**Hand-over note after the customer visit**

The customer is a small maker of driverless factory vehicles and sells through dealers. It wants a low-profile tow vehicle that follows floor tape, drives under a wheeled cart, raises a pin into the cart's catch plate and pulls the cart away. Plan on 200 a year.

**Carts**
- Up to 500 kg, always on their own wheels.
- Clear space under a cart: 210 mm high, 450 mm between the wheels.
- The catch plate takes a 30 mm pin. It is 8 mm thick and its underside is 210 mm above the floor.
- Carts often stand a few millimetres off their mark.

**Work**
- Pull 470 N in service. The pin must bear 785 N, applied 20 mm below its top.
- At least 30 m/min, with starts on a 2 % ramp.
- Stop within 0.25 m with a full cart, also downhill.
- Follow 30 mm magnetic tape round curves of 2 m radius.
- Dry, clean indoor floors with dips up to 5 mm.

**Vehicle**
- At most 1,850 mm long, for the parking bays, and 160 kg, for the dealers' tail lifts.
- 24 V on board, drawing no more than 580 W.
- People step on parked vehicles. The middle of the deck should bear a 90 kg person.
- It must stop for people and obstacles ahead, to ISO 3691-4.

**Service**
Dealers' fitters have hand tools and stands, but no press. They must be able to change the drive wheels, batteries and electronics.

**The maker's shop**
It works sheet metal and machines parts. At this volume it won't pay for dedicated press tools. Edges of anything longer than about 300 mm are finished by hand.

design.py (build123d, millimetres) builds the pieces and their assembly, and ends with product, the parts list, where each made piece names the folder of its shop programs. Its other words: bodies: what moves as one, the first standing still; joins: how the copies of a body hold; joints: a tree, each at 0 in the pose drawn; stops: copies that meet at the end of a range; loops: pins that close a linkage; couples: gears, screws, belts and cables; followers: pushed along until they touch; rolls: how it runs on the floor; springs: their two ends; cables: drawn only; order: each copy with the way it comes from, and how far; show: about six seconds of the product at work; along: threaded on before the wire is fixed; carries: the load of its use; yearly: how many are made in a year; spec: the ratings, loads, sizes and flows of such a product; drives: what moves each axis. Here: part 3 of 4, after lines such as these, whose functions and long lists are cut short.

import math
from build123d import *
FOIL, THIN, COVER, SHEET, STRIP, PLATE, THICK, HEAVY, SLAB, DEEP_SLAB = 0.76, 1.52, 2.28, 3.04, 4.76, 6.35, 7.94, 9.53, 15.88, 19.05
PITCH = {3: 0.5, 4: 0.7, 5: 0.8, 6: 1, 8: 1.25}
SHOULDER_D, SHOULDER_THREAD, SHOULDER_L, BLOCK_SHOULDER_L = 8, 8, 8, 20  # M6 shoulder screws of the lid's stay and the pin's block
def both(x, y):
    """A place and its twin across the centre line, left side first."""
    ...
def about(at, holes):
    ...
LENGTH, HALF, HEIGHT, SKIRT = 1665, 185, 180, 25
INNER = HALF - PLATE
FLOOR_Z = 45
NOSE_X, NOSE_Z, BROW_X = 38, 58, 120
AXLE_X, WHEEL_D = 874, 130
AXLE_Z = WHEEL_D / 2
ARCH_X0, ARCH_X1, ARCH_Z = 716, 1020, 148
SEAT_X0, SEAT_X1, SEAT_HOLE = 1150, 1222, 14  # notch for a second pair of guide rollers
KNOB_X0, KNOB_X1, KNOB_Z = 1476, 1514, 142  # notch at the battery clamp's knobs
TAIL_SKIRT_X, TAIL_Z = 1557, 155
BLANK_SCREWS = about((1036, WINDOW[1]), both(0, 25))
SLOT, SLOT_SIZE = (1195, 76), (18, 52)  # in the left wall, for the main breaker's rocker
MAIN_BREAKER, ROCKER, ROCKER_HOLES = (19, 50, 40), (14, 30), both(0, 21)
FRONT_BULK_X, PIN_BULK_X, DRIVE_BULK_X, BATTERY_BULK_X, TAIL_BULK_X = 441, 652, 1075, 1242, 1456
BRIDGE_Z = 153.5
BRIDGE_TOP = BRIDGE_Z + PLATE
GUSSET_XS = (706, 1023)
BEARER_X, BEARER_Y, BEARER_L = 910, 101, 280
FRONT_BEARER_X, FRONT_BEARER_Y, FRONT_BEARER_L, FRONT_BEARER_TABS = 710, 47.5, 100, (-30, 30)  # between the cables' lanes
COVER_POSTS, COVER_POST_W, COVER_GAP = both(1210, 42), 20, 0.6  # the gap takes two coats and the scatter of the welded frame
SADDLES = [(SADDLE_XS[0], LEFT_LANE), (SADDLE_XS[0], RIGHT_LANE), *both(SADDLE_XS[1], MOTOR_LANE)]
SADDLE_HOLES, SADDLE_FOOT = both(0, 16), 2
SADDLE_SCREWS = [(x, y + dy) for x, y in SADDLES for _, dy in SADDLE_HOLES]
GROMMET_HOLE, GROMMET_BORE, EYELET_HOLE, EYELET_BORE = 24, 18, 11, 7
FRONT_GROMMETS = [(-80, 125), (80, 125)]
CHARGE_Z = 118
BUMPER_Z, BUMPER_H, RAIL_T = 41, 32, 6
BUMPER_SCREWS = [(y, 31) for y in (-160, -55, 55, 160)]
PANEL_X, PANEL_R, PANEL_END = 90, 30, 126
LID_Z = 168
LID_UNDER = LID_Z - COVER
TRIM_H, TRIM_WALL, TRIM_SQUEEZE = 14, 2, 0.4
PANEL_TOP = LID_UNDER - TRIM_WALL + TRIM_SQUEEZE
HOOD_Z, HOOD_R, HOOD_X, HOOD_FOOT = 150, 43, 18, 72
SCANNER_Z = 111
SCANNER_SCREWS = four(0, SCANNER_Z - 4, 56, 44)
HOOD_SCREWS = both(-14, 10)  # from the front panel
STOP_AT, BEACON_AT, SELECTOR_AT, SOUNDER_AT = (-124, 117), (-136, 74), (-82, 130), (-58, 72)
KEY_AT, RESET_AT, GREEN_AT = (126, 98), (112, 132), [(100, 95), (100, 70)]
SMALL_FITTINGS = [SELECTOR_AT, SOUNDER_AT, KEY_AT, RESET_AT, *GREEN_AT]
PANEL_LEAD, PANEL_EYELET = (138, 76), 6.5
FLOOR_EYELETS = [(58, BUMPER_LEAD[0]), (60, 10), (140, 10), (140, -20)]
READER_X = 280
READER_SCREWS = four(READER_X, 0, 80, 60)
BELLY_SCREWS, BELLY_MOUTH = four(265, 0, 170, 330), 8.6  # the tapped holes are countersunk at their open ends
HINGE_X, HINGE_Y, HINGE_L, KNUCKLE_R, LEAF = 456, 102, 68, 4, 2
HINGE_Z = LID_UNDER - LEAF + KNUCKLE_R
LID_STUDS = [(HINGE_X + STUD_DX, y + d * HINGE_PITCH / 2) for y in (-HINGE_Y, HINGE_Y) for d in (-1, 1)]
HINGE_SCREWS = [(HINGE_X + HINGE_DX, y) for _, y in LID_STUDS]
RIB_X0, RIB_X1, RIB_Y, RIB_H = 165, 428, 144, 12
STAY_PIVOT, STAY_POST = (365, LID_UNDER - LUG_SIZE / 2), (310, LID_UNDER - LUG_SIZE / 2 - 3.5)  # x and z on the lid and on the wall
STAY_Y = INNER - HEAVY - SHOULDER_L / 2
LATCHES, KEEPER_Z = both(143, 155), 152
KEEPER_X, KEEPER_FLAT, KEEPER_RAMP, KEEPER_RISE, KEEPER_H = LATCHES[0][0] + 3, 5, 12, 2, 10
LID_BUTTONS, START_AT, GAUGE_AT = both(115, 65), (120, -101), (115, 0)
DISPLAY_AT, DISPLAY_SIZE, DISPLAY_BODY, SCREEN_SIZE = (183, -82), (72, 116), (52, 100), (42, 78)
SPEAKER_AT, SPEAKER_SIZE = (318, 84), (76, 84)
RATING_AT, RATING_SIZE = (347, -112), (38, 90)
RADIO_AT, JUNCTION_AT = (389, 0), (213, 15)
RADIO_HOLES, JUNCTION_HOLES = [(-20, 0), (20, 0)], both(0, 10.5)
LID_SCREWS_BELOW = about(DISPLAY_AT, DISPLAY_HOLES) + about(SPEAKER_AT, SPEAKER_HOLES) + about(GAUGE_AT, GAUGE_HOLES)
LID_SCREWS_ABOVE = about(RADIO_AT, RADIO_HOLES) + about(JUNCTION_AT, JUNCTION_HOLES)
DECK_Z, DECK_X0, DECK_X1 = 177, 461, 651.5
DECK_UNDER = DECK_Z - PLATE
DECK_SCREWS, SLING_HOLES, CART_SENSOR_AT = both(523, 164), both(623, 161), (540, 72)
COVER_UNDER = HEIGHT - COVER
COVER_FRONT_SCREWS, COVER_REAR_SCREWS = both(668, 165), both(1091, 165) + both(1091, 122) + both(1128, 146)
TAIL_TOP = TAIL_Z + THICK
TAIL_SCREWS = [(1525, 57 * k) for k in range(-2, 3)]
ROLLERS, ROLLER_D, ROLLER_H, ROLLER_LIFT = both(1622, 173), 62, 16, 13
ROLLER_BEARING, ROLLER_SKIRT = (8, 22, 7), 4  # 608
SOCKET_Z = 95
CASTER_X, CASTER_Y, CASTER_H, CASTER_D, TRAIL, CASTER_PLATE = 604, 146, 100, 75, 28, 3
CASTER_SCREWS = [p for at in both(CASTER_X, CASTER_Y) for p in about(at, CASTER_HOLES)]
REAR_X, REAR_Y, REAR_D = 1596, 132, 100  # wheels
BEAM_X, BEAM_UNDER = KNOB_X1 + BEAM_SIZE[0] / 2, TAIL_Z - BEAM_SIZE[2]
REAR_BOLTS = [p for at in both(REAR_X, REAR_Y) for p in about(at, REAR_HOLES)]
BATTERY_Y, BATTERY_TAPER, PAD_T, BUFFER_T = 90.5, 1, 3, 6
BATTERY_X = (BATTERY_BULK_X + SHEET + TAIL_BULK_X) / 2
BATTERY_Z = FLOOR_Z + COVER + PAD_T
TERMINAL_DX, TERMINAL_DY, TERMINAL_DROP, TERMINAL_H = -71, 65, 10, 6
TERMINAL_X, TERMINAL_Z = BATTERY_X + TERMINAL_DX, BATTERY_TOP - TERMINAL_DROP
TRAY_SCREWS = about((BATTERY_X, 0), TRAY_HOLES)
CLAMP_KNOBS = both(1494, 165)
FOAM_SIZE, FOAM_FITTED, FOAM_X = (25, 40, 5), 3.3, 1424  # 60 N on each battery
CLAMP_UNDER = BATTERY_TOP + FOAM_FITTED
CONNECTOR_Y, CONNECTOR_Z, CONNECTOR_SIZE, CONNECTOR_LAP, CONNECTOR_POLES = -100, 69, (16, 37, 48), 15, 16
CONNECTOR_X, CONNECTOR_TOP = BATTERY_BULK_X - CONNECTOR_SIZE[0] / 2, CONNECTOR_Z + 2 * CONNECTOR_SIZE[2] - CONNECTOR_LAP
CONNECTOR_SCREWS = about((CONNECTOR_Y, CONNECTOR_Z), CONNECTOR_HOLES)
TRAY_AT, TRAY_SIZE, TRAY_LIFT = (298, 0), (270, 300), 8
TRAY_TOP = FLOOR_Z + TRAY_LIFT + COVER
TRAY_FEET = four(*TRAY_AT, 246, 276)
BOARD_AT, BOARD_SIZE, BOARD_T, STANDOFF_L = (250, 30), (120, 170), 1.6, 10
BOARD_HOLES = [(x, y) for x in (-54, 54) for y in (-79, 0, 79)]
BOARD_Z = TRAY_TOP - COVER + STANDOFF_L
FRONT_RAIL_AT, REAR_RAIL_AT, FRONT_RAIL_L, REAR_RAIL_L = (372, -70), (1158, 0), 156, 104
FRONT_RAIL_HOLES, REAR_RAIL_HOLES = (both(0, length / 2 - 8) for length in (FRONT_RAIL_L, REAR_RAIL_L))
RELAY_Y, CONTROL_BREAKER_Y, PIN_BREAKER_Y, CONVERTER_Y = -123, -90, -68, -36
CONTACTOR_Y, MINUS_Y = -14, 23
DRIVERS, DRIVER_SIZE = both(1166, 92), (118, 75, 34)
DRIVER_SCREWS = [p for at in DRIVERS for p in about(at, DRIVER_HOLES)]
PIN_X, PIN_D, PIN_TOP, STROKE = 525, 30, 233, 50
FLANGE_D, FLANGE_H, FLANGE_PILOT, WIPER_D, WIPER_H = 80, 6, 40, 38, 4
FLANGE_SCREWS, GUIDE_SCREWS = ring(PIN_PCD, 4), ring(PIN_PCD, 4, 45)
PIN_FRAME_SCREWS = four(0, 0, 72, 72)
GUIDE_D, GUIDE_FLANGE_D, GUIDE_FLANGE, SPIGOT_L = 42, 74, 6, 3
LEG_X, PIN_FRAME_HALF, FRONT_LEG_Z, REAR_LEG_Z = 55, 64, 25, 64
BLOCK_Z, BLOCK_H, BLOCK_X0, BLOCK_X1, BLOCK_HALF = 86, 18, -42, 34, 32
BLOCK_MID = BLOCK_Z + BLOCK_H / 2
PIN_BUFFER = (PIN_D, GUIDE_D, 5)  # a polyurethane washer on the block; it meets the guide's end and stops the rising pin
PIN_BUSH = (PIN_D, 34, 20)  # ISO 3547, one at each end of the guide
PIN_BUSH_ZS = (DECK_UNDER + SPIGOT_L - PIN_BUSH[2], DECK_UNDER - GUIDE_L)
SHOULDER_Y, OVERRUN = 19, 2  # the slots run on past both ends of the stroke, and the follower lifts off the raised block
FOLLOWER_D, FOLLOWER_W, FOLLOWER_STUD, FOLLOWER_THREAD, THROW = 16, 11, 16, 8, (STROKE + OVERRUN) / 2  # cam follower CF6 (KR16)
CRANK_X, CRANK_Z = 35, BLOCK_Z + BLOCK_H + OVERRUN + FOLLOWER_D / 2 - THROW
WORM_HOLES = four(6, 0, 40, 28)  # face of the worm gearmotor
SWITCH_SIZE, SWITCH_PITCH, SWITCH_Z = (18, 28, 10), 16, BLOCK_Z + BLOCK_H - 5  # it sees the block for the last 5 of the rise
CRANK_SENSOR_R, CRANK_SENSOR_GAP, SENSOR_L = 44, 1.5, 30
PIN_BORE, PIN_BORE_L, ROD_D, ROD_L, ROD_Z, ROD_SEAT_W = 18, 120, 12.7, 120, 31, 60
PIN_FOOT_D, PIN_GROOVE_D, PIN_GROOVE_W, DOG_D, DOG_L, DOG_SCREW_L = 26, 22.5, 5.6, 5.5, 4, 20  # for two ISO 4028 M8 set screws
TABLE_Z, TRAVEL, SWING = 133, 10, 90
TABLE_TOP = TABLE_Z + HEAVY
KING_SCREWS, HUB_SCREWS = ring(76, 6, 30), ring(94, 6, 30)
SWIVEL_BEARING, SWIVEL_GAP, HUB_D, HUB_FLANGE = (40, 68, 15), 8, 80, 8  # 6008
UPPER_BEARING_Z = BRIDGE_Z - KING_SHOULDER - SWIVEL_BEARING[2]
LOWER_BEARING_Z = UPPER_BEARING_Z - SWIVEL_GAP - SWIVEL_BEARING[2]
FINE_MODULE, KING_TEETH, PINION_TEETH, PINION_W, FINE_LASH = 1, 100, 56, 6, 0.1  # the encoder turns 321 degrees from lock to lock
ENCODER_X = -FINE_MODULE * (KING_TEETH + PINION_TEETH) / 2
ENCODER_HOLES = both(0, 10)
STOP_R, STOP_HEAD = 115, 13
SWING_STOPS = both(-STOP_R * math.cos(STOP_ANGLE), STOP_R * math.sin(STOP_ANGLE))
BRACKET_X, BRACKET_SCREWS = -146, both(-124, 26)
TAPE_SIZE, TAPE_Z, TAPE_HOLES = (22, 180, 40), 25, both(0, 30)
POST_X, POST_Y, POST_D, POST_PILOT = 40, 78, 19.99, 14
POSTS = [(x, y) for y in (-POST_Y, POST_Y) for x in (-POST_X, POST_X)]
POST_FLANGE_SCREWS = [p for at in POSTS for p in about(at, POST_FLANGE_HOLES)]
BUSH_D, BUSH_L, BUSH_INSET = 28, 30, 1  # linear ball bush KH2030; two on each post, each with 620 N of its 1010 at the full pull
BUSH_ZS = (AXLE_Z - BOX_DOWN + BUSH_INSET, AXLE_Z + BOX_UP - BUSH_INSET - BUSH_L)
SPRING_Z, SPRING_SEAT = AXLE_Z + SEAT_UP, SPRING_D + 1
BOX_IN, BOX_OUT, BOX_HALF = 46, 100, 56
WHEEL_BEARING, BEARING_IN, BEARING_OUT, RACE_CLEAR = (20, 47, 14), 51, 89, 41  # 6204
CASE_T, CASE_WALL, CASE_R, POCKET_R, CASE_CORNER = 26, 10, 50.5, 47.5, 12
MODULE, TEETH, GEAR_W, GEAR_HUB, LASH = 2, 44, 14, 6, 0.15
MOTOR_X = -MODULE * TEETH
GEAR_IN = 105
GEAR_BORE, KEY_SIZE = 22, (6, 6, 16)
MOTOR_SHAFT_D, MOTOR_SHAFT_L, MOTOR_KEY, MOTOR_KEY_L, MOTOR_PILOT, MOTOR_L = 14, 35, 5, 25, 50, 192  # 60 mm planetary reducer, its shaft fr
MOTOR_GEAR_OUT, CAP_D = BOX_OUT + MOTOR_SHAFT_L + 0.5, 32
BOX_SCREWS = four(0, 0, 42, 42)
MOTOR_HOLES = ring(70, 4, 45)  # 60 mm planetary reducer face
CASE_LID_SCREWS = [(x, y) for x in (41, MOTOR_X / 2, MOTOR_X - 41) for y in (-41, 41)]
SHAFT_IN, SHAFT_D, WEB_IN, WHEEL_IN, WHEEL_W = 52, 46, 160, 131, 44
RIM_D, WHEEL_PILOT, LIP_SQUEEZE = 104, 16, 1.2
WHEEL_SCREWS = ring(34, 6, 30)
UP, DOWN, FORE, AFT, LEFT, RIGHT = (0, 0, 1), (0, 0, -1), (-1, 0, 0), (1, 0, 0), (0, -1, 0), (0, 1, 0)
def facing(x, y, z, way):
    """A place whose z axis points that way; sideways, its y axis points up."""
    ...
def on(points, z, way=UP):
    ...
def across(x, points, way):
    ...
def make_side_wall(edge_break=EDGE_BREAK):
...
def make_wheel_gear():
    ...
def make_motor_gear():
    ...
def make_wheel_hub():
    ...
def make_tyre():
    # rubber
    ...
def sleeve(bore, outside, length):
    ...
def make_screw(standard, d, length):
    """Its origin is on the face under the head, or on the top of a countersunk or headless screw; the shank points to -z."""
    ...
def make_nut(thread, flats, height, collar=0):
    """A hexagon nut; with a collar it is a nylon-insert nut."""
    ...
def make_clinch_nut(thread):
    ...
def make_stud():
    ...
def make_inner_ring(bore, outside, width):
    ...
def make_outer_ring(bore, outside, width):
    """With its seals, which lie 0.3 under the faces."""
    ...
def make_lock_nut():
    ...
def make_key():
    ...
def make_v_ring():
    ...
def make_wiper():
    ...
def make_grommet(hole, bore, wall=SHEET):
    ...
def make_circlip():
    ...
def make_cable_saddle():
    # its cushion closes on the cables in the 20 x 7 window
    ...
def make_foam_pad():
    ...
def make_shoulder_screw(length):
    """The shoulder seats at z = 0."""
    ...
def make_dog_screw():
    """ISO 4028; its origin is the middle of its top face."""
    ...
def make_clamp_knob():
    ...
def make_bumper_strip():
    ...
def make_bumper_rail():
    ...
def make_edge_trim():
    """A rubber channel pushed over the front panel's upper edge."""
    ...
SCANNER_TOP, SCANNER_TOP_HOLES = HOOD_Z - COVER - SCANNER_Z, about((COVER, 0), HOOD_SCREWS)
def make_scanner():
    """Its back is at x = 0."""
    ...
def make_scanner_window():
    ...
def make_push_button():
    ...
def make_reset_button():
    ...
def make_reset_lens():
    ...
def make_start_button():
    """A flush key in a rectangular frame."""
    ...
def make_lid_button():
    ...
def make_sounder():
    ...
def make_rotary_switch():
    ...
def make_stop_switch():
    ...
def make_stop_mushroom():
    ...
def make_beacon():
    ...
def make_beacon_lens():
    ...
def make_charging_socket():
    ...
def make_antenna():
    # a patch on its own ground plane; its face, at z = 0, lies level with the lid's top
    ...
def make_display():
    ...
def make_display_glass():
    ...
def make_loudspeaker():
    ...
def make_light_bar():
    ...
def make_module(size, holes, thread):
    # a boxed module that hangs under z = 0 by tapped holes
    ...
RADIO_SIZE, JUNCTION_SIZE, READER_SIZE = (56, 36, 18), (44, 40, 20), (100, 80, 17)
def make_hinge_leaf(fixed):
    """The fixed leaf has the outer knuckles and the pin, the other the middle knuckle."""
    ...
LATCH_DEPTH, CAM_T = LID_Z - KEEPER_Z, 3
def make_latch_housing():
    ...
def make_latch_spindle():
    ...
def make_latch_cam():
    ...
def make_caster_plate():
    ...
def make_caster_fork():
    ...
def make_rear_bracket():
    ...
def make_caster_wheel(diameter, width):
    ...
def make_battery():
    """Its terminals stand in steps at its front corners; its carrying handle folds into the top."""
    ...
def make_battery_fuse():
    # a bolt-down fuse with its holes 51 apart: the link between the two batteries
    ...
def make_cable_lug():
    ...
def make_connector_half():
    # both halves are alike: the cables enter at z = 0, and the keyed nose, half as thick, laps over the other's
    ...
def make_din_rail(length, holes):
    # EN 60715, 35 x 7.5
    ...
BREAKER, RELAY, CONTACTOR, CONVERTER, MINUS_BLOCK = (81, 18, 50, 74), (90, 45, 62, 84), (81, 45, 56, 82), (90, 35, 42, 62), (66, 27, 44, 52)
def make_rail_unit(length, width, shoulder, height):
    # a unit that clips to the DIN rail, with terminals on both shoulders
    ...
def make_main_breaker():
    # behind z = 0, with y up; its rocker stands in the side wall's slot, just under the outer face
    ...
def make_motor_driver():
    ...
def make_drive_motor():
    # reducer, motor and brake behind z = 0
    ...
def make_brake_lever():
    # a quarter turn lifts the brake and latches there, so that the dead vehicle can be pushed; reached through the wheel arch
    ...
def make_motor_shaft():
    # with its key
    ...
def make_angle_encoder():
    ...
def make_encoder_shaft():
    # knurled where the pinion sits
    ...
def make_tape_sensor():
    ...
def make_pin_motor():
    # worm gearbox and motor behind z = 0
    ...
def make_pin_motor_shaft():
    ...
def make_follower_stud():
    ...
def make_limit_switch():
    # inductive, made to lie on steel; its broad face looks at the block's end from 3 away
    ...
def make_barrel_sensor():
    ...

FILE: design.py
# ================================================================ assembly
# screws by their job: standard, thread, length, finish
SCREWS = {
    "Bumper screw": ("ISO4762", 5, 10, "zinc steel"), "Scanner screw": ("ISO4762", 4, 10, "zinc steel"),
    "Reader screw": ("ISO7380", 4, 8, "zinc steel"), "Tray screw": ("ISO4762", 4, 16, "zinc steel"),
    "Board screw": ("ISO4762", 3, 6, "zinc steel"), "Rail screw": ("ISO7380", 4, 6, "zinc steel"),
    "Driver screw": ("ISO4762", 4, 8, "zinc steel"), "Hinge screw": ("ISO7380", 4, 8, "zinc steel"),
    "Lid screw": ("ISO7380", 3, 6, "stainless steel"), "Latch screw": ("ISO7380", 4, 8, "zinc steel"),
    "Cover screw": ("ISO7380", 5, 8, "blackened steel"), "Rear cover screw": ("ISO7380", 5, 8, "stainless steel"),
    "Tail screw": ("ISO7380", 4, 8, "stainless steel"), "Saddle screw": ("ISO7380", 4, 8, "zinc steel"),
    "Caster screw": ("ISO7380", 8, 12, "zinc steel"), "Rear bolt": ("ISO7380", 8, 20, "blackened steel"),
    "Rear wheel screw": ("ISO7380", 8, 16, "zinc steel"), "Connector screw": ("ISO4762", 3, 20, "zinc steel"),
    "Roller screw": ("ISO7380", 8, 30, "blackened steel"), "Battery tray screw": ("ISO7380", 6, 16, "zinc steel"),
    "Terminal screw": ("ISO4762", 6, 10, "stainless steel"), "Deck screw": ("ISO10642", 6, 16, "blackened steel"),
    "Flange screw": ("ISO10642", 5, 12, "blackened steel"), "Guide screw": ("ISO4762", 6, 12, "zinc steel"),
    "Pin motor screw": ("ISO7380", 4, 10, "zinc steel"), "Switch screw": ("ISO10642", 3, 14, "zinc steel"),
    "Crank set screw": ("ISO4026", 5, 8, "blackened steel"),
    "Kingpin screw": ("ISO10642", 6, 14, "zinc steel"), "Stop screw": ("ISO4762", 8, 16, "zinc steel"),
    "Swing screw": ("ISO4762", 8, 8, "zinc steel"),
    "Hub screw": ("ISO4762", 5, 16, "zinc steel"), "Encoder screw": ("ISO7380", 3, 16, "zinc steel"),
    "Bracket screw": ("ISO4762", 5, 12, "stainless steel"), "Sensor screw": ("ISO4762", 4, 10, "stainless steel"),
    "Post screw": ("ISO10642", 8, 50, "zinc steel"), "Post flange screw": ("ISO10642", 5, 16, "zinc steel"), "Case screw": ("ISO10642", 5, 20, "zinc steel"),
    "Case lid screw": ("ISO10642", 3, 10, "blackened steel"), "Gear screw": ("ISO7380", 5, 12, "zinc steel"),
    "Shaft screw": ("ISO7380", 8, 20, "zinc steel"), "Wheel screw": ("ISO10642", 5, 25, "blackened steel"),
    "Belly screw": ("ISO7380", 8, 16, "zinc steel"), "Rod screw": ("ISO7380", 6, 12, "zinc steel"),
    "Blank screw": ("ISO7380", 4, 12, "stainless steel"), "Breaker screw": ("ISO7380", 3, 6, "stainless steel"),
    "Hood screw": ("ISO7380", 3, 6, "stainless steel"),
}
CARRIERS = [facing(AXLE_X, 0, AXLE_Z, way) for way in (LEFT, RIGHT)]
SIDES = ((-1, 0), (1, 180))  # the side's sign in y, and the turn that makes a piece face inward there
MESH = 180 / TEETH  # half a tooth
PARKED = Rot(0, 0, 90)


def parked(point):
    """A point or direction of the vehicle, in the floor's coordinates."""
    x, y, z = point
    return [-y, x, z]


def carried(points, u, turn=Rot()):
    """Places on both wheel carriers, u from the centre line."""
    return [carrier * Pos(x, y, u) * turn for carrier in CARRIERS for x, y in points]


def at_pin(points):
    return about((PIN_X, 0), points)


def at_drive(points):
    return about((AXLE_X, 0), points)


if __name__ == "__main__":
    screw = {name: make_screw(*size[:3]) for name, size in SCREWS.items()}
    blank, keeper, ledge, shelf = make_window_blank(), make_latch_keeper(), make_deck_ledge(), make_caster_shelf()
    gusset, seat, roller, roller_spacer = make_gusset(), make_roller_seat(), make_guide_roller(), make_roller_spacer()
    post, spring_cap, spring, box, case = make_guide_post(), make_spring_cap(), make_suspension_spring(), make_bearing_box(), make_gear_case()
    case_lid, shaft, spacer, end_washer = make_gear_case_lid(), make_wheel_shaft(), make_bearing_spacer(), make_end_washer()
    wheel_gear, motor_gear, hub, tyre, shaft_cap = make_wheel_gear(), make_motor_gear(), make_wheel_hub(), make_tyre(), make_shaft_cap()
    motor, motor_shaft, brake_lever, key, v_ring = make_drive_motor(), make_motor_shaft(), make_brake_lever(), make_key(), make_v_ring()
    wheel_inner, wheel_outer = make_inner_ring(*WHEEL_BEARING), make_outer_ring(*WHEEL_BEARING)
    swivel_inner, swivel_outer = make_inner_ring(*SWIVEL_BEARING), make_outer_ring(*SWIVEL_BEARING)
    roller_inner, roller_outer = make_inner_ring(*ROLLER_BEARING), make_outer_ring(*ROLLER_BEARING)
    caster_plate, caster_fork, caster_wheel = make_caster_plate(), make_caster_fork(), make_caster_wheel(CASTER_D, 30)
    rear_bracket, rear_wheel = make_rear_bracket(), make_caster_wheel(REAR_D, 32)
    fixed_leaf, moving_leaf, stud = make_hinge_leaf(True), make_hinge_leaf(False), make_stud()
    latch_housing, latch_spindle, latch_cam = make_latch_housing(), make_latch_spindle(), make_latch_cam()
    push_button, lid_button, rotary_switch = make_push_button(), make_lid_button(), make_rotary_switch()
    nut_12, nut_16, nut_19, nut_22 = make_nut(12, 14, 3), make_nut(16, 19, 3), make_nut(19, 22, 4), make_nut(22, 26, 4)
    lock_4, lock_8, nut_8 = make_nut(4, 7, 3.2, 1.8), make_nut(8, 13, 6.8, 2.4), make_nut(8, 11, 3)
    clinch_4, clinch_5, clinch_6 = make_clinch_nut(4), make_clinch_nut(5), make_clinch_nut(6)
    bearer, front_bearer, rib, circlip, saddle, foam = make_cover_bearer(), make_front_bearer(), make_lid_rib(), make_circlip(), make_cable_saddle(), make_foam_pad()
    grommet, eyelet = make_grommet(GROMMET_HOLE, GROMMET_BORE), make_grommet(EYELET_HOLE, EYELET_BORE)
    battery, lug, knob, cover_post, driver = make_battery(), make_cable_lug(), make_clamp_knob(), make_cover_post(), make_motor_driver()
    breaker, barrel_sensor = make_rail_unit(*BREAKER), make_barrel_sensor()
    stay_screw, shoulder_screw = make_shoulder_screw(SHOULDER_L), make_shoulder_screw(BLOCK_SHOULDER_L)
    bush, pin_bush = sleeve(POST_D + 0.05, BUSH_D + 0.02, BUSH_L), sleeve(PIN_BUSH[0] + 0.02, PIN_BUSH[1] + 0.04, PIN_BUSH[2])
    tray_spacer, standoff, shim, gear_washer = sleeve(4.3, 9, TRAY_LIFT), sleeve(3, 4.2, STANDOFF_L), sleeve(20.1, 28, 2), sleeve(5.3, 20, 1.5)
    stay_lug, dog_screw, connector_half = make_stay_lug(), make_dog_screw(), make_connector_half()
    stay_ends = [facing(x, STAY_Y - way[1] * SHOULDER_L / 2, z, way) for (x, z), way in ((STAY_PIVOT, RIGHT), (STAY_POST, LEFT))]
    axis, centre, motor_axis = [(0, 0)], (AXLE_X, 0), [(MOTOR_X, 0)]
    behind, tail_top, leg = PANEL_X + COVER, TAIL_TOP + COVER, LEG_X + SHEET
    crank_place = facing(PIN_X + CRANK_X + HEAVY, 0, CRANK_Z, FORE)
    worm_place = facing(PIN_X + leg, 0, CRANK_Z, FORE)
    follower_place = facing(PIN_X + CRANK_X, 0, CRANK_Z + THROW, FORE)
    breaker_place = facing(SLOT[0], COVER - INNER, SLOT[1], LEFT)
    outer_terminals, inner_terminals = (both(TERMINAL_X, BATTERY_Y + d * TERMINAL_DY) for d in (1, -1))

    assembly = Compound(children=[
        PARKED * Location((0, -HALF, 0)) * make_side_wall(),  # Side wall-1
        PARKED * Location((0, HALF, 0)) * make_right_wall(),  # Right wall-1
        *[PARKED * Location((0, y, 0)) * blank for y in (-INNER, INNER - COVER)],  # Window blank
        *[PARKED * facing(x, way[1] * HALF, z, way) * screw["Blank screw"] for way in (LEFT, RIGHT) for x, z in BLANK_SCREWS],  # Blank screw
        *[PARKED * facing(x, way[1] * (COVER - INNER), z, way) * clinch_4 for way in (RIGHT, LEFT) for x, z in BLANK_SCREWS],  # Blank nut
        PARKED * Location((NOSE_X, 0, 0)) * make_bumper_carrier(),  # Bumper carrier-1
        PARKED * Location((0, 0, FLOOR_Z)) * make_nose_floor(),  # Nose floor-1
        PARKED * Location((0, 0, 0)) * make_front_panel(),  # Front panel-1
        *[PARKED * place * keeper for place in on(both(KEEPER_X, INNER - HEAVY / 2), KEEPER_Z)],  # Latch keeper
        PARKED * Location((FRONT_BULK_X, 0, 0)) * make_front_bulkhead(),  # Front bulkhead-1
        PARKED * Location((PIN_BULK_X, 0, 0)) * make_pin_bulkhead(),  # Pin bulkhead-1
        PARKED * Location((DRIVE_BULK_X, 0, 0)) * make_drive_bulkhead(),  # Drive bulkhead-1
        PARKED * Location((BATTERY_BULK_X, 0, 0)) * make_battery_bulkhead(),  # Battery bulkhead-1
        PARKED * Location((TAIL_BULK_X, 0, 0)) * make_tail_bulkhead(),  # Tail bulkhead-1

        PARKED * Location((TAIL_BULK_X, 0, FLOOR_Z)) * make_tray_ledge(),  # Tray ledge-1
        *[PARKED * Location((DECK_SCREWS[0][0], side * INNER, DECK_UNDER), (0, 0, turn)) * ledge for side, turn in SIDES],  # Deck ledge
        *[PARKED * Location((CASTER_X, side * CASTER_Y, CASTER_H), (0, 0, turn)) * shelf for side, turn in SIDES],  # Caster shelf
        PARKED * Location((AXLE_X, 0, BRIDGE_Z)) * make_bridge(),  # Bridge-1
        *[PARKED * Location((x, side * INNER, BRIDGE_Z), (0, 0, turn)) * gusset for x in GUSSET_XS for side, turn in SIDES],  # Gusset
        PARKED * Location((0, 0, FLOOR_Z)) * make_driver_floor(),  # Driver floor-1
        *[PARKED * Location(((SEAT_X0 + SEAT_X1) / 2, side * INNER, ARCH_Z), (0, 0, turn)) * seat for side, turn in SIDES],  # Roller seat
        PARKED * Location((0, 0, TAIL_Z)) * make_wheel_plate(),  # Wheel plate-1
        *[PARKED * place * bearer for place in on(both(BEARER_X, BEARER_Y), BRIDGE_TOP)],  # Cover bearer
        *[PARKED * place * front_bearer for place in on(both(FRONT_BEARER_X, FRONT_BEARER_Y), BRIDGE_TOP)],  # Front bearer
        *[PARKED * place * cover_post for place in on(COVER_POSTS, FLOOR_Z)],  # Cover post
        *[PARKED * place * clinch_4 for place in on(TRAY_FEET + DRIVER_SCREWS + about(REAR_RAIL_AT, REAR_RAIL_HOLES), FLOOR_Z - SHEET, DOWN)],  # Floor nut
        *[PARKED * place * clinch_4 for place in on(HINGE_SCREWS, LID_UNDER - LEAF - SHEET, DOWN)],  # Tab nut
        *[PARKED * place * clinch_5 for place in on(COVER_FRONT_SCREWS + COVER_REAR_SCREWS, COVER_UNDER - SHEET, DOWN)],  # Cover nut
        *[PARKED * place * clinch_6 for place in on(CLAMP_KNOBS, KNOB_Z - SHEET, DOWN)],  # Knob nut
        *[PARKED * place * grommet for place in across(FRONT_BULK_X, FRONT_GROMMETS, AFT) + [facing(x, 0, CHARGE_Z, AFT) for x in (BATTERY_BULK_X, TAIL_BULK_X)]],  # Grommet
        *[PARKED * place * eyelet for place in on(FLOOR_EYELETS, FLOOR_Z - SHEET)],  # Floor grommet
        PARKED * facing(PANEL_X, *PANEL_LEAD, AFT) * make_grommet(PANEL_EYELET, 3.5, COVER),  # Panel grommet-1
        *[PARKED * place * saddle for place in on(SADDLES, BRIDGE_TOP)],  # Cable saddle
        *[PARKED * place * screw["Saddle screw"] for place in on(SADDLE_SCREWS, BRIDGE_TOP + SADDLE_FOOT)],  # Saddle screw

        PARKED * Location((0, 0, BUMPER_Z)) * make_bumper_strip(),  # Bumper strip-1
        PARKED * Location((NOSE_X, 0, BUMPER_Z)) * make_bumper_rail(),  # Bumper rail-1
        *[PARKED * place * screw["Bumper screw"] for place in across(NOSE_X + STRIP, BUMPER_SCREWS, AFT)],  # Bumper screw
        PARKED * Location((0, 0, PANEL_TOP + TRIM_WALL)) * make_edge_trim(),  # Edge trim-1
        PARKED * Location((PANEL_X, 0, 0)) * make_scanner_hood(),  # Scanner hood-1
        PARKED * Location((PANEL_X - COVER, 0, SCANNER_Z)) * make_scanner(),  # Scanner-1
        PARKED * Location((PANEL_X - COVER, 0, SCANNER_Z)) * make_scanner_window(),  # Scanner window-1
        *[PARKED * place * screw["Scanner screw"] for place in across(behind, SCANNER_SCREWS, AFT)],  # Scanner screw
        *[PARKED * place * screw["Hood screw"] for place in on(about((PANEL_X, 0), HOOD_SCREWS), HOOD_Z)],  # Hood screw
        PARKED * facing(PANEL_X, *STOP_AT, FORE) * make_stop_switch(),  # Stop switch-1
        PARKED * facing(PANEL_X, *STOP_AT, FORE) * make_stop_mushroom(),  # Stop mushroom-1
        PARKED * facing(PANEL_X, *BEACON_AT, FORE) * make_beacon(),  # Beacon-1
        PARKED * facing(PANEL_X, *BEACON_AT, FORE) * make_beacon_lens(),  # Beacon lens-1
        PARKED * facing(PANEL_X, *SELECTOR_AT, FORE) * rotary_switch,  # Mode selector-1
        PARKED * facing(PANEL_X, *KEY_AT, FORE) * rotary_switch,  # Power switch-1
        PARKED * facing(PANEL_X, *SOUNDER_AT, FORE) * make_sounder(),  # Sounder-1
        PARKED * facing(PANEL_X, *RESET_AT, FORE) * make_reset_button(),  # Reset button-1
        PARKED * facing(PANEL_X, *RESET_AT, FORE) * make_reset_lens(),  # Reset lens-1
        *[PARKED * place * push_button for place in across(PANEL_X, GREEN_AT, FORE)],  # Green button
        *[PARKED * place * nut_22 for place in across(behind, [STOP_AT, BEACON_AT], AFT) + [facing(LENGTH - COVER, 0, SOCKET_Z, FORE)]],  # Large panel nut
        *[PARKED * place * nut_16 for place in across(behind, SMALL_FITTINGS, AFT) + on([START_AT], LID_UNDER, DOWN)],  # Panel nut
        PARKED * Location((READER_X, 0, FLOOR_Z - SHEET)) * make_module(READER_SIZE, about((-READER_X, 0), READER_SCREWS), 4),  # Tag reader-1
        *[PARKED * place * screw["Reader screw"] for place in on(READER_SCREWS, FLOOR_Z)],  # Reader screw
        PARKED * Location((0, 0, FLOOR_Z - SHEET)) * make_belly_plate(),  # Belly plate-1
        *[PARKED * place * screw["Belly screw"] for place in on(BELLY_SCREWS, FLOOR_Z)],  # Belly screw

        PARKED * Location((0, 0, TRAY_TOP)) * make_electrical_tray(),  # Electrical tray-1
        *[PARKED * place * tray_spacer for place in on(TRAY_FEET, FLOOR_Z)],  # Tray spacer
        *[PARKED * place * screw["Tray screw"] for place in on(TRAY_FEET, TRAY_TOP)],  # Tray screw
        *[PARKED * place * standoff for place in on(about(BOARD_AT, BOARD_HOLES), TRAY_TOP - COVER)],  # Standoff
        PARKED * Location((*BOARD_AT, BOARD_Z)) * make_control_board(),  # Control board-1
        *[PARKED * place * screw["Board screw"] for place in on(about(BOARD_AT, BOARD_HOLES), BOARD_Z + BOARD_T)],  # Board screw
        *[PARKED * place * clinch_4 for place in on(about(FRONT_RAIL_AT, FRONT_RAIL_HOLES), TRAY_TOP - COVER, DOWN)],  # Rail nut
        PARKED * Location((*FRONT_RAIL_AT, TRAY_TOP)) * make_din_rail(FRONT_RAIL_L, FRONT_RAIL_HOLES),  # DIN rail-1
        PARKED * Location((*REAR_RAIL_AT, FLOOR_Z)) * make_din_rail(REAR_RAIL_L, REAR_RAIL_HOLES),  # Short rail-1
        *[PARKED * place * screw["Rail screw"] for place in on(about(FRONT_RAIL_AT, FRONT_RAIL_HOLES), TRAY_TOP + 1) + on(about(REAR_RAIL_AT, REAR_RAIL_HOLES), FLOOR_Z + 1)],  # Rail screw
        PARKED * Location((FRONT_RAIL_AT[0], RELAY_Y, TRAY_TOP)) * make_rail_unit(*RELAY),  # Safety relay-1
        PARKED * Location((FRONT_RAIL_AT[0], CONTROL_BREAKER_Y, TRAY_TOP)) * breaker,  # Breaker-1
        PARKED * Location((FRONT_RAIL_AT[0], PIN_BREAKER_Y, TRAY_TOP)) * breaker,  # Pin breaker-1
        PARKED * Location((FRONT_RAIL_AT[0], CONVERTER_Y, TRAY_TOP)) * make_rail_unit(*CONVERTER),  # Converter-1
        PARKED * breaker_place * make_main_breaker(),  # Main breaker-1
        *[PARKED * breaker_place * Pos(x, y, COVER) * screw["Breaker screw"] for x, y in ROCKER_HOLES],  # Breaker screw
        PARKED * Location((REAR_RAIL_AT[0], CONTACTOR_Y, FLOOR_Z)) * make_rail_unit(*CONTACTOR),  # Contactor-1
        PARKED * Location((REAR_RAIL_AT[0], MINUS_Y, FLOOR_Z)) * make_rail_unit(*MINUS_BLOCK),  # Minus block-1
        *[PARKED * place * driver for place in on(DRIVERS, FLOOR_Z)],  # Motor driver
        *[PARKED * place * screw["Driver screw"] for place in on(DRIVER_SCREWS, FLOOR_Z + 3)],  # Driver screw

        PARKED * Location((0, 0, LID_UNDER)) * make_lid(),  # Lid-1
        *[PARKED * place * rib for place in on(both(0, RIB_Y), LID_UNDER)],  # Lid rib
        PARKED * Location((*RATING_AT, LID_Z)) * make_rating_plate(),  # Rating plate-1
        PARKED * Location((*DISPLAY_AT, LID_Z)) * make_display(),  # Display-1
        PARKED * Location((*DISPLAY_AT, LID_Z + 3.5)) * make_display_glass(),  # Display glass-1
        PARKED * Location((*SPEAKER_AT, LID_Z)) * make_loudspeaker(),  # Loudspeaker-1
        PARKED * Location((*GAUGE_AT, LID_Z)) * make_light_bar(),  # Light bar-1
        PARKED * Location((*START_AT, LID_Z)) * make_start_button(),  # Start button-1
        *[PARKED * place * lid_button for place in on(LID_BUTTONS, LID_Z)],  # Lid button
        *[PARKED * place * nut_12 for place in on(LID_BUTTONS, LID_UNDER, DOWN)],  # Button nut
        PARKED * Location((*RADIO_AT, LID_UNDER)) * make_module(RADIO_SIZE, RADIO_HOLES, 3),  # Radio-1
        PARKED * Location((*RATING_AT, LID_Z)) * make_antenna(),  # Antenna-1
        PARKED * Location((*JUNCTION_AT, LID_UNDER)) * make_module(JUNCTION_SIZE, JUNCTION_HOLES, 3),  # Lid junction-1
        *[PARKED * place * screw["Lid screw"] for place in on(LID_SCREWS_BELOW, LID_UNDER, DOWN) + on(LID_SCREWS_ABOVE, LID_Z)],  # Lid screw
        *[PARKED * place * latch_housing for place in on(LATCHES, LID_Z)],  # Latch housing
        *[PARKED * place * nut_19 for place in on(LATCHES, LID_UNDER, DOWN)],  # Latch nut
        *[PARKED * place * latch_spindle for place in on(LATCHES, LID_Z)],  # Latch spindle
        *[PARKED * place * Rot(0, 0, turn) * latch_cam for place, (_, turn) in zip(on(LATCHES, KEEPER_Z), SIDES)],  # Latch cam
        *[PARKED * place * screw["Latch screw"] for place in on(LATCHES, KEEPER_Z - CAM_T, DOWN)],  # Latch screw
        *[PARKED * place * fixed_leaf for place in on(both(HINGE_X, HINGE_Y), HINGE_Z)],  # Fixed leaf
        *[PARKED * place * moving_leaf for place in on(both(HINGE_X, HINGE_Y), HINGE_Z)],  # Lid leaf
        *[PARKED * place * stud for place in on(LID_STUDS, LID_Z, DOWN)],  # Lid stud
        *[PARKED * place * lock_4 for place in on(LID_STUDS, LID_UNDER - LEAF, DOWN)],  # Hinge nut
        *[PARKED * place * screw["Hinge screw"] for place in on(HINGE_SCREWS, LID_UNDER)],  # Hinge screw
        *[PARKED * place * stay_lug for place in stay_ends],  # Stay lug
        *[PARKED * place * stay_screw for place in stay_ends],  # Stay screw
        PARKED * Plane((STAY_PIVOT[0], STAY_Y, STAY_PIVOT[1]), STAY_SHUT, RIGHT).location * make_lid_stay(),  # Lid stay-1

        PARKED * Location((PIN_X, 0, DECK_Z)) * make_pin_deck(),  # Pin deck-1
        *[PARKED * place * screw["Deck screw"] for place in on(DECK_SCREWS + at_pin(PIN_FRAME_SCREWS), DECK_Z)],  # Deck screw
        PARKED * Location((PIN_X, 0, DECK_Z)) * make_pin_flange(),  # Pin flange-1
        PARKED * Location((PIN_X, 0, DECK_Z + FLANGE_H - WIPER_H)) * make_wiper(),  # Wiper-1
        *[PARKED * place * screw["Flange screw"] for place in on(at_pin(FLANGE_SCREWS), DECK_Z + FLANGE_H)],  # Flange screw
        PARKED * Location((PIN_X, 0, DECK_UNDER)) * make_pin_guide(),  # Pin guide-1
        *[PARKED * Location((PIN_X, 0, z)) * pin_bush for z in PIN_BUSH_ZS],  # Pin bush
        *[PARKED * place * screw["Guide screw"] for place in on(at_pin(GUIDE_SCREWS), DECK_UNDER - GUIDE_FLANGE, DOWN)],  # Guide screw
        PARKED * Location((PIN_X, 0, 0)) * make_pin_frame(),  # Pin frame-1
        *[PARKED * place * clinch_6 for place in on(at_pin(PIN_FRAME_SCREWS), DECK_UNDER - SHEET, DOWN)],  # Frame nut
        PARKED * Location((PIN_X, 0, BLOCK_Z)) * make_tow_pin(),  # Tow pin-1
        PARKED * Location((PIN_X, 0, BLOCK_Z)) * make_pin_block(),  # Pin block-1
        PARKED * Location((PIN_X, 0, BLOCK_Z + BLOCK_H)) * sleeve(*PIN_BUFFER),  # Pin buffer-1
        *[PARKED * facing(PIN_X, way[1] * (PIN_GROOVE_D / 2 + DOG_SCREW_L), BLOCK_MID, way) * dog_screw for way in (LEFT, RIGHT)],  # Pin set screw
        *[PARKED * facing(PIN_X + BLOCK_X0, y, BLOCK_MID, FORE) * shoulder_screw for y in (-SHOULDER_Y, SHOULDER_Y)],  # Shoulder screw
        PARKED * Location((PIN_X, 0, 0)) * make_spring_seat(),  # Spring seat-1
        PARKED * Location((PIN_X, 0, ROD_Z)) * make_spring_rod(),  # Spring rod-1
        PARKED * facing(PIN_X, 0, ROD_Z - SHEET, DOWN) * screw["Rod screw"],  # Rod screw-1
        PARKED * Location((PIN_X, 0, ROD_Z)) * make_pin_spring(),  # Pin spring-1
        PARKED * worm_place * make_pin_motor(),  # Pin motor-1
        PARKED * worm_place * make_pin_motor_shaft(),  # Pin motor shaft-1
        *[PARKED * worm_place * Pos(x, y, SHEET) * screw["Pin motor screw"] for x, y in WORM_HOLES],  # Pin motor screw
        PARKED * crank_place * make_pin_crank(),  # Pin crank-1
        PARKED * crank_place * facing(1 - WORM_SHAFT_D / 2 - 8, 0, HEAVY / 2, FORE) * screw["Crank set screw"],  # Crank set screw-1
        PARKED * follower_place * make_follower_stud(),  # Follower stud-1
        PARKED * follower_place * Pos(0, 0, 0.6) * sleeve(8.06, FOLLOWER_D, FOLLOWER_W),  # Follower roller-1
        PARKED * facing(PIN_X + CRANK_X + HEAVY, 0, CRANK_Z + THROW, AFT) * make_nut(6, 10, 5.2),  # Follower nut-1
        PARKED * facing(PIN_X - LEG_X, 0, SWITCH_Z, AFT) * make_limit_switch(),  # Limit switch-1
        *[PARKED * place * screw["Switch screw"] for place in across(PIN_X - LEG_X + SWITCH_SIZE[2], SWITCH_HOLES, AFT)],  # Switch screw
        PARKED * Location((*CART_SENSOR_AT, DECK_Z)) * barrel_sensor,  # Cart sensor-1
        PARKED * facing(PIN_X + CRANK_X + HEAVY + CRANK_SENSOR_GAP, 0, CRANK_SENSOR_Z, FORE) * barrel_sensor,  # Crank sensor-1
        *[PARKED * place * nut_8 for place in (facing(*CART_SENSOR_AT, DECK_UNDER, DOWN), facing(PIN_X + leg, 0, CRANK_SENSOR_Z, AFT))],  # Sensor nut

        *[PARKED * place * caster_plate for place in on(both(CASTER_X, CASTER_Y), CASTER_H)],  # Caster plate
        *[PARKED * place * caster_fork for place in on(both(CASTER_X, CASTER_Y), CASTER_H)],  # Caster fork
        *[PARKED * place * caster_wheel for place in on(both(CASTER_X + TRAIL, CASTER_Y), CASTER_D / 2, LEFT)],  # Caster wheel
        *[PARKED * place * screw["Caster screw"] for place in on(CASTER_SCREWS, CASTER_H - CASTER_PLATE, DOWN)],  # Caster screw
        PARKED * Location((BEAM_X, 0, TAIL_Z)) * make_wheel_beam(),  # Wheel beam-1
        *[PARKED * place * rear_bracket for place in on(both(REAR_X, REAR_Y), BEAM_UNDER)],  # Rear bracket
        *[PARKED * place * rear_wheel for place in on(both(REAR_X, REAR_Y), REAR_D / 2, LEFT)],  # Rear wheel
        *[PARKED * place * screw["Rear bolt"] for place in on(REAR_BOLTS, TAIL_TOP)],  # Rear bolt
        *[PARKED * place * screw["Rear wheel screw"] for place in on(REAR_BOLTS, BEAM_UNDER - CASTER_PLATE, DOWN)],  # Rear wheel screw

        PARKED * Location((*centre, BRIDGE_Z)) * make_kingpin(),  # Kingpin-1
        *[PARKED * place * screw["Kingpin screw"] for place in on(at_drive(KING_SCREWS), BRIDGE_TOP)],  # Kingpin screw
        *[PARKED * Location((*centre, z)) * swivel_inner for z in (UPPER_BEARING_Z, LOWER_BEARING_Z)],  # Swivel inner ring
        *[PARKED * Location((*centre, z)) * swivel_outer for z in (UPPER_BEARING_Z, LOWER_BEARING_Z)],  # Swivel outer ring
        PARKED * Location((*centre, UPPER_BEARING_Z - SWIVEL_GAP)) * make_swivel_spacer(),  # Swivel spacer-1
        PARKED * Location((*centre, LOWER_BEARING_Z - 9)) * make_lock_nut(),  # Lock nut-1
        PARKED * Location((*centre, TABLE_Z)) * make_swivel_hub(),  # Swivel hub-1
        PARKED * Location((*centre, TABLE_Z)) * make_turntable(),  # Turntable-1
        *[PARKED * place * screw["Hub screw"] for place in on(at_drive(HUB_SCREWS), TABLE_Z - HUB_FLANGE, DOWN)],  # Hub screw
        *[PARKED * place * screw["Stop screw"] for place in on(at_drive(SWING_STOPS), BRIDGE_Z, DOWN)],  # Stop screw
        *[PARKED * place * lock_8 for place in on(at_drive(SWING_STOPS), BRIDGE_TOP)],  # Stop nut
        PARKED * Location((AXLE_X - STOP_R, 0, TABLE_TOP)) * screw["Swing screw"],  # Swing screw-1
        PARKED * Location((AXLE_X + ENCODER_X, 0, TABLE_Z)) * make_angle_encoder(),  # Angle encoder-1
        PARKED * Location((AXLE_X + ENCODER_X, 0, TABLE_Z)) * make_encoder_shaft(),  # Encoder shaft-1
        PARKED * Location((AXLE_X + ENCODER_X, 0, BRIDGE_Z - 1 - PINION_W), (0, 0, 180 / PINION_TEETH)) * make_encoder_pinion(),  # Encoder pinion-1
        *[PARKED * place * screw["Encoder screw"] for place in on(about((AXLE_X + ENCODER_X, 0), ENCODER_HOLES), TABLE_TOP)],  # Encoder screw
        PARKED * Location((AXLE_X + BRACKET_X, 0, TABLE_Z)) * make_sensor_bracket(),  # Sensor bracket-1
        *[PARKED * place * screw["Bracket screw"] for place in on(at_drive(BRACKET_SCREWS), TABLE_Z - SHEET, DOWN)],  # Bracket screw
        PARKED * Location((AXLE_X + BRACKET_X, 0, TAPE_Z)) * make_tape_sensor(),  # Tape sensor-1
        *[PARKED * facing(AXLE_X + BRACKET_X + SHEET, y, TAPE_Z + TAPE_SIZE[2] / 2, AFT) * screw["Sensor screw"] for _, y in TAPE_HOLES],  # Sensor screw
        *[PARKED * place * post for place in on(at_drive(POSTS), TABLE_Z)],  # Guide post
        *[PARKED * place * screw["Post flange screw"] for place in on(at_drive(POST_FLANGE_SCREWS), TABLE_TOP)],  # Post flange screw
        PARKED * Location((*centre, TIE_Z)) * make_tie_plate(),  # Tie plate-1
        *[PARKED * place * spring_cap for place in on(both(AXLE_X, POST_Y), TABLE_TOP)],  # Spring cap
        *[PARKED * place * screw["Post screw"] for place in on(at_drive(POSTS), TABLE_TOP + PLATE) + on(at_drive(POSTS), TIE_Z - PLATE, DOWN)],  # Post screw
        *[PARKED * place * bush for z in BUSH_ZS for place in on(at_drive(POSTS), z)],  # Guide bush
        *[PARKED * place * spring for place in on(both(AXLE_X, POST_Y), SPRING_Z)],  # Suspension spring
        *[PARKED * place * box for place in carried(axis, BOX_OUT)],  # Bearing box
        *[PARKED * place * case for place in carried(axis, BOX_OUT)],  # Gear case
        *[PARKED * place * screw["Case screw"] for place in carried(BOX_SCREWS + about((MOTOR_X, 0), MOTOR_HOLES), BOX_OUT + CASE_WALL)],  # Case screw
        *[PARKED * place * case_lid for place in carried(axis, BOX_OUT + CASE_T)],  # Gear case lid
        *[PARKED * place * screw["Case lid screw"] for place in carried(CASE_LID_SCREWS, BOX_OUT + CASE_T + SHEET)],  # Case lid screw
        *[PARKED * place * shaft_cap for place in carried(motor_axis, BOX_OUT + CASE_T + SHEET)],  # Shaft cap
        *[PARKED * place * motor for place in carried(motor_axis, BOX_OUT)],  # Drive motor
        *[PARKED * place * brake_lever for place in carried(motor_axis, BOX_OUT - MOTOR_L)],  # Brake lever
        *[PARKED * place * motor_shaft for place in carried(motor_axis, BOX_OUT, Rot(0, 0, MESH))],  # Motor shaft
        *[PARKED * place * motor_gear for place in carried(motor_axis, GEAR_IN, Rot(0, 0, MESH))],  # Motor gear
        *[PARKED * place * gear_washer for place in carried(motor_axis, MOTOR_GEAR_OUT)],  # Gear washer
        *[PARKED * place * screw["Gear screw"] for place in carried(motor_axis, MOTOR_GEAR_OUT + 1.5)],  # Gear screw
        *[PARKED * carrier * Pos(0, 0, u) * wheel_inner for carrier in CARRIERS for u in (BEARING_IN, BEARING_OUT)],  # Wheel inner ring
        *[PARKED * carrier * Pos(0, 0, u) * wheel_outer for carrier in CARRIERS for u in (BEARING_IN, BEARING_OUT)],  # Wheel outer ring
        *[PARKED * place * spacer for place in carried(axis, BEARING_IN + WHEEL_BEARING[2])],  # Bearing spacer
        *[PARKED * place * shim for place in carried(axis, GEAR_IN - 2)],  # Support washer
        *[PARKED * place * wheel_gear for place in carried(axis, GEAR_IN)],  # Wheel gear
        *[PARKED * place * shaft for place in carried(axis, SHAFT_IN)],  # Wheel shaft
        *[PARKED * place * key for place in carried([(GEAR_BORE / 2 - KEYSEAT_DEPTH, 0)], KEY_AT_U)],  # Key
        *[PARKED * place * v_ring for place in carried(axis, BOX_OUT + CASE_T + SHEET - LIP_SQUEEZE)],  # Shaft seal
        *[PARKED * place * end_washer for place in carried(axis, BEARING_IN - 4)],  # End washer
        *[PARKED * place * screw["Shaft screw"] for place in carried(axis, BEARING_IN - 4, Rot(180, 0, 0))],  # Shaft screw
        *[PARKED * place * hub for place in carried(axis, WHEEL_IN)],  # Wheel hub
        *[PARKED * place * tyre for place in carried(axis, WHEEL_IN)],  # Tyre
        *[PARKED * place * screw["Wheel screw"] for place in carried(WHEEL_SCREWS, WHEEL_IN + WHEEL_W)],  # Wheel screw

        PARKED * Location((BATTERY_X, 0, FLOOR_Z)) * make_battery_tray(),  # Battery tray-1
        PARKED * Location((BATTERY_X, 0, FLOOR_Z - SHEET)) * make_rear_belly_plate(),  # Rear belly plate-1
        *[PARKED * place * screw["Battery tray screw"] for place in on(TRAY_SCREWS, FLOOR_Z + COVER)],  # Battery tray screw
        PARKED * Location((BATTERY_X, 0, FLOOR_Z + COVER)) * make_battery_pad(),  # Battery pad-1
        PARKED * Location((BATTERY_X, 0, BATTERY_Z)) * make_battery_buffer(),  # Battery buffer-1
        *[PARKED * place * battery for place in on(both(BATTERY_X, BATTERY_Y), BATTERY_Z)],  # Battery

        *[PARKED * place * lug for place in on(outer_terminals, TERMINAL_Z)],  # Cable lug
        PARKED * Location((TERMINAL_X, 0, TERMINAL_Z)) * make_battery_fuse(),  # Battery fuse-1
        *[PARKED * place * screw["Terminal screw"] for place in on(inner_terminals + outer_terminals, TERMINAL_Z + THIN)],  # Terminal screw
        PARKED * Location((CONNECTOR_X, CONNECTOR_Y, CONNECTOR_Z)) * connector_half,  # Battery socket-1
        PARKED * Location((CONNECTOR_X, CONNECTOR_Y, CONNECTOR_TOP), (0, 180, 0)) * connector_half,  # Battery plug-1
        *[PARKED * place * screw["Connector screw"] for place in across(BATTERY_BULK_X - CONNECTOR_SIZE[0], CONNECTOR_SCREWS, FORE)],  # Connector screw
        PARKED * Location((0, 0, KNOB_Z)) * make_battery_clamp(),  # Battery clamp-1
        PARKED * Location((0, 0, CLAMP_UNDER)) * make_terminal_cover(),  # Terminal cover-1
        *[PARKED * place * foam for place in on(both(FOAM_X, BATTERY_Y), CLAMP_UNDER)],  # Foam pad
        *[PARKED * place * knob for place in on(CLAMP_KNOBS, KNOB_Z + SHEET)],  # Clamp knob

        PARKED * Location((0, 0, COVER_UNDER)) * make_middle_cover(),  # Middle cover-1
        *[PARKED * place * screw["Cover screw"] for place in on(COVER_FRONT_SCREWS, HEIGHT)],  # Cover screw
        *[PARKED * place * screw["Rear cover screw"] for place in on(COVER_REAR_SCREWS, HEIGHT)],  # Rear cover screw
        PARKED * Location((0, 0, TAIL_TOP)) * make_tail_cover(),  # Tail cover-1
        *[PARKED * place * screw["Tail screw"] for place in on(TAIL_SCREWS, tail_top)],  # Tail screw
        PARKED * facing(LENGTH, 0, SOCKET_Z, AFT) * make_charging_socket(),  # Charging socket-1
        *[PARKED * place * roller_spacer for place in on(ROLLERS, tail_top)],  # Roller spacer
        *[PARKED * place * roller_inner for place in on(ROLLERS, tail_top + ROLLER_LIFT)],  # Roller inner ring
        *[PARKED * place * roller_outer for place in on(ROLLERS, tail_top + ROLLER_LIFT)],  # Roller outer ring
        *[PARKED * place * roller for place in on(ROLLERS, tail_top + ROLLER_LIFT - ROLLER_SKIRT)],  # Guide roller
        *[PARKED * place * circlip for place in on(ROLLERS, tail_top + ROLLER_LIFT)],  # Roller circlip
        *[PARKED * place * screw["Roller screw"] for place in on(ROLLERS, tail_top + ROLLER_LIFT + ROLLER_BEARING[2])],  # Roller screw
    ])


# ================================================================ product
def made(folder, material, finish, **more):
    return {"folder": folder, "material": material, "finish": finish, **more}


def bought(name, finish, grams=None, **more):
    return {"bought": name, "finish": finish, **({"grams": grams} if grams else {}), **more}


def thread(male, d, pitch, start, end):
    return {"male": male, "d": d, "pitch": pitch, "from": list(start), "to": list(end)}


def taps(d, points, depth, z=0):
    """Tapped holes along z in a bought unit."""
    return [thread(False, d, PITCH[d], (x, y, z), (x, y, z + depth)) for x, y in points]


def barrel(d):
    return [thread(True, d, 1, (0, 0, 0), (0, 0, -12))]


def panel_nut(d, height):
    return bought(f"panel nut M{d}x1", "nickel", material="brass", threads=[thread(False, d, 1, (0, 0, 0), (0, 0, height))])


def n(name, *numbers):
    """Copies of one piece; a range stands for all its numbers."""
    return [f"{name}-{k}" for item in numbers for k in (item if isinstance(item, range) else [item])]


def first(name, count, start=0):
    return n(name, range(start + 1, start + count + 1))


S235, DC01, ALU_SHEET, ALU, C45, CRMO = "mild steel S235", "steel DC01", "aluminium 5052-H32", "aluminium 6061-T6", "steel C45", "alloy steel 42CrMo4"
ANODISED = "black anodised"
WHITE, BLACK, ZINC, BLACKENED, PLASTIC = "#f2f2ee paint", "#1c1c1e paint", "zinc steel", "blackened steel", "black plastic"
FRAME = ["Side wall", "Right wall", "Window blank", "Bumper carrier", "Nose floor", "Front panel", "Latch keeper", "Front bulkhead", "Pin bulkhead", "Drive bulkhead",
         "Battery bulkhead", "Tail bulkhead", "Deck ledge", "Caster shelf", "Bridge", "Gusset", "Driver floor", "Roller seat", "Wheel plate", "Stay lug",
         "Cover bearer", "Front bearer", "Cover post", "Tray ledge"]
MADE = {
    **{name: (S235, WHITE) for name in FRAME + ["Pin deck", "Scanner hood", "Middle cover"]},
    **{name: (DC01, WHITE) for name in ("Lid", "Lid rib", "Tail cover")},
    **{name: (S235, BLACK) for name in ("Battery tray", "Battery clamp", "Belly plate", "Rear belly plate", "Wheel beam")},
    "Battery pad": ("rubber NBR", "black rubber"), "Battery buffer": ("rubber NBR", "black rubber"),
    "Rating plate": ("ABS", PLASTIC), "Terminal cover": ("ABS", PLASTIC), "Electrical tray": (ALU_SHEET, "aluminium"), "Control board": ("FR4", "green"),
    "Guide roller": ("acetal (POM)", PLASTIC), "Roller spacer": ("free-cutting steel 11SMnPb30", BLACKENED),
    "Tow pin": (C45, "chrome"), "Pin flange": (C45, ZINC), "Pin frame": (S235, ZINC), "Lid stay": (S235, ZINC), "Pin block": (C45, BLACKENED), "Pin crank": (C45, BLACKENED),
    "Pin guide": (C45, BLACKENED), "Spring seat": (S235, ZINC), "Spring rod": ("free-cutting steel 11SMnPb30", BLACKENED),
    "Pin spring": ("spring steel", "steel"), "Suspension spring": ("spring steel", BLACKENED),
    "Kingpin": (C45, BLACKENED), "Swivel hub": (C45, BLACKENED), "Turntable": (S235, BLACKENED), "Encoder pinion": ("acetal (POM)", "white plastic"),
    "Sensor bracket": (ALU_SHEET, ANODISED), "Guide post": (C45, "steel"), "Spring cap": (S235, BLACKENED), "Tie plate": (S235, BLACKENED),
    "Swivel spacer": ("free-cutting steel 11SMnPb30", BLACKENED),
    "Bearing box": (C45, BLACKENED), "Gear case": (ALU, ANODISED), "Gear case lid": (ALU_SHEET, ANODISED), "Shaft cap": (ALU, ANODISED),
    "Wheel shaft": (CRMO, BLACKENED), "Bearing spacer": ("free-cutting steel 11SMnPb30", BLACKENED), "End washer": (C45, BLACKENED),
    "Wheel gear": (CRMO, "steel"), "Motor gear": (CRMO, "steel"), "Wheel hub": (ALU, "#b4b4b0 paint"), "Tyre": ("rubber NBR", "#33352c rubber"),
}
BUMPER, SCANNER = "safety edge 370 x 32, 8k2, with its aluminium rail", "infrared obstacle scanner 24 V 6 W, 3 m, three zones"
E_STOP, BEACON = "emergency stop button 22 mm, 2 NC, 6 A", "panel beacon, amber LEDs, 24 V 1 W, 22 mm"
DISPLAY, HINGE, LATCH = "touch display 3.5 inch 24 V 3 W, RS485", "butt hinge 68 x 60", "quarter-turn cam latch 19 mm"
CASTER, RIGID = "swivel caster 75 mm, polyurethane, 130 kg", "rigid caster 100 mm, rubber tread, 120 high, 100 kg"
GEARMOTOR = ("brushless gear motor 24 V 200 W 3000 rpm with Hall sensors, 0.5 N m spring brake with latching hand release and its switch, "
             "35:1 planetary reducer, keyed shaft 14 x 35")
RESET = "lit push button 16 mm, red, with raised lens, 24 V"
WORM_MOTOR, FOLLOWER = "worm gear motor 24 V 20 W 20 rpm, self-locking", "cam follower CF6, 16 x 11, M6"
ENCODER, SWIVEL = "absolute angle encoder 24 V 0.5 W, RS485, knurled 6 mm shaft", "ball bearing 6008-2RS, 40 x 68 x 15"
BOUGHT = {
    **{name: bought(f"{standard} M{d}x{length}", finish) for name, (standard, d, length, finish) in SCREWS.items()},
    "Grommet": bought("cable grommet 24 x 18", "black rubber", 2, material="rubber"),
    "Floor grommet": bought("cable grommet 11 x 7", "black rubber", 1, material="rubber"),
    "Panel grommet": bought("cable grommet 6.5 x 3.5", "black rubber", 1, material="rubber"),
    "Bumper strip": bought(BUMPER, "#3c3e40 rubber", 260, material="rubber"),
    "Bumper rail": bought(BUMPER, "aluminium", 150, material="aluminium",
                          threads=[thread(False, 5, 0.8, (0, y, z - BUMPER_Z), (-RAIL_T, y, z - BUMPER_Z)) for y, z in BUMPER_SCREWS]),
    "Edge trim": bought("edge trim with steel clip core, for 2 mm sheet", "black rubber", 35, material="rubber"),
    "Scanner": bought(SCANNER, PLASTIC, 450, threads=[thread(False, 4, 0.7, (0, y, z - SCANNER_Z), (-8, y, z - SCANNER_Z)) for y, z in SCANNER_SCREWS]
                      + taps(3, SCANNER_TOP_HOLES, -6, SCANNER_TOP)),
    "Scanner window": bought(SCANNER, "#d06a1c plastic", 20),
    "Stop switch": bought(E_STOP, "chrome", 60, threads=barrel(22)), "Stop mushroom": bought(E_STOP, "#8c1018 plastic", 15),
    "Beacon": bought(BEACON, "#c4c6d0 plastic", 38, threads=barrel(22)), "Beacon lens": bought(BEACON, "#ffb81c plastic", 10),
    "Mode selector": bought("selector switch 16 mm, 24 V 3 A", PLASTIC, 20, threads=barrel(16)),
    "Power switch": bought("key switch 16 mm, 24 V 5 A", PLASTIC, 25, threads=barrel(16)),
    "Sounder": bought("panel buzzer 16 mm, 24 V 0.5 W", PLASTIC, 15, threads=barrel(16)),
    "Reset button": bought(RESET, "#b3261c plastic", 15, threads=barrel(16)), "Reset lens": bought(RESET, "#f0a060 plastic", 2),
    "Green button": bought("lit push button 16 mm, green, 24 V", "#18a858 plastic", 15, threads=barrel(16)),
    "Start button": bought("flush rectangular push button 16 mm, 24 V", "stainless steel", 20, threads=barrel(16)),
    "Lid button": bought("raised push button 12 mm, 24 V", "nickel", 12, threads=barrel(12)),
    "Charging socket": bought("charging socket 22 mm, 2 shrouded poles, 15 A, with fuse and a break contact that the plug opens", "nickel", 45, threads=barrel(22)),
    "Large panel nut": panel_nut(22, 4), "Panel nut": panel_nut(16, 3), "Button nut": panel_nut(12, 3), "Latch nut": panel_nut(19, 4), "Sensor nut": panel_nut(8, 3),
    "Tag reader": bought("RFID floor tag reader 24 V 2 W, RS485", PLASTIC, 220, threads=taps(4, about((-READER_X, 0), READER_SCREWS), -7)),
    "Tray spacer": bought("spacer sleeve 4.3 x 9 x 8", "aluminium", 1, material="aluminium"),
    "Standoff": bought(f"STANDOFF M3x{STANDOFF_L}", ZINC), "Rail nut": bought("CLINCH M4", ZINC), "Frame nut": bought("CLINCH M6", ZINC),
    "Floor nut": bought("CLINCH M4", ZINC), "Tab nut": bought("CLINCH M4", ZINC), "Cover nut": bought("CLINCH M5", ZINC), "Knob nut": bought("CLINCH M6", ZINC),
    "Blank nut": bought("CLINCH M4", ZINC),
    "Cable saddle": bought("cushioned cable saddle 20 x 7, two holes", PLASTIC, 3, material="PA6"),
    "Antenna": bought("ceramic patch antenna 2.4 GHz, 18 x 18 x 5, with coaxial lead and plug", "#d8d0bc ceramic", 8),
    "DIN rail": bought(f"DIN rail 35 x 7.5 x {FRONT_RAIL_L}", ZINC, 50, material="steel"),
    "Short rail": bought(f"DIN rail 35 x 7.5 x {REAR_RAIL_L}", ZINC, 35, material="steel"),
    "Safety relay": bought("configurable safety relay 24 V 2 W for stop button, safety edge, two 24 V-high stop inputs and feedback, "
                           "four short-circuit-proof outputs 2 A, with DIN rail clip", "#e0b020 plastic", 230),
    "Breaker": bought("circuit breaker 4 A DC, with DIN rail clip", "light grey plastic", 110),
    "Pin breaker": bought("thermal circuit breaker 1.5 A DC, with DIN rail clip", "light grey plastic", 110),
    "Main breaker": bought("panel rocker circuit breaker 40 A DC, with shrouded terminals", "#a8a69e plastic", 70, threads=taps(3, ROCKER_HOLES, -6)),
    **dict.fromkeys(("Battery socket", "Battery plug"), bought("battery connector 50 A, two shrouded poles, keyed for 24 V", "#b02018 plastic", 35)),
    "Battery fuse": bought("bolt-down fuse 60 A 32 V, M6 holes 51 apart", "tin", 12),
    "Converter": bought("DC/DC converter 18-36 V to 24 V 100 W, common minus, with DIN rail clip", "dark grey plastic", 160),
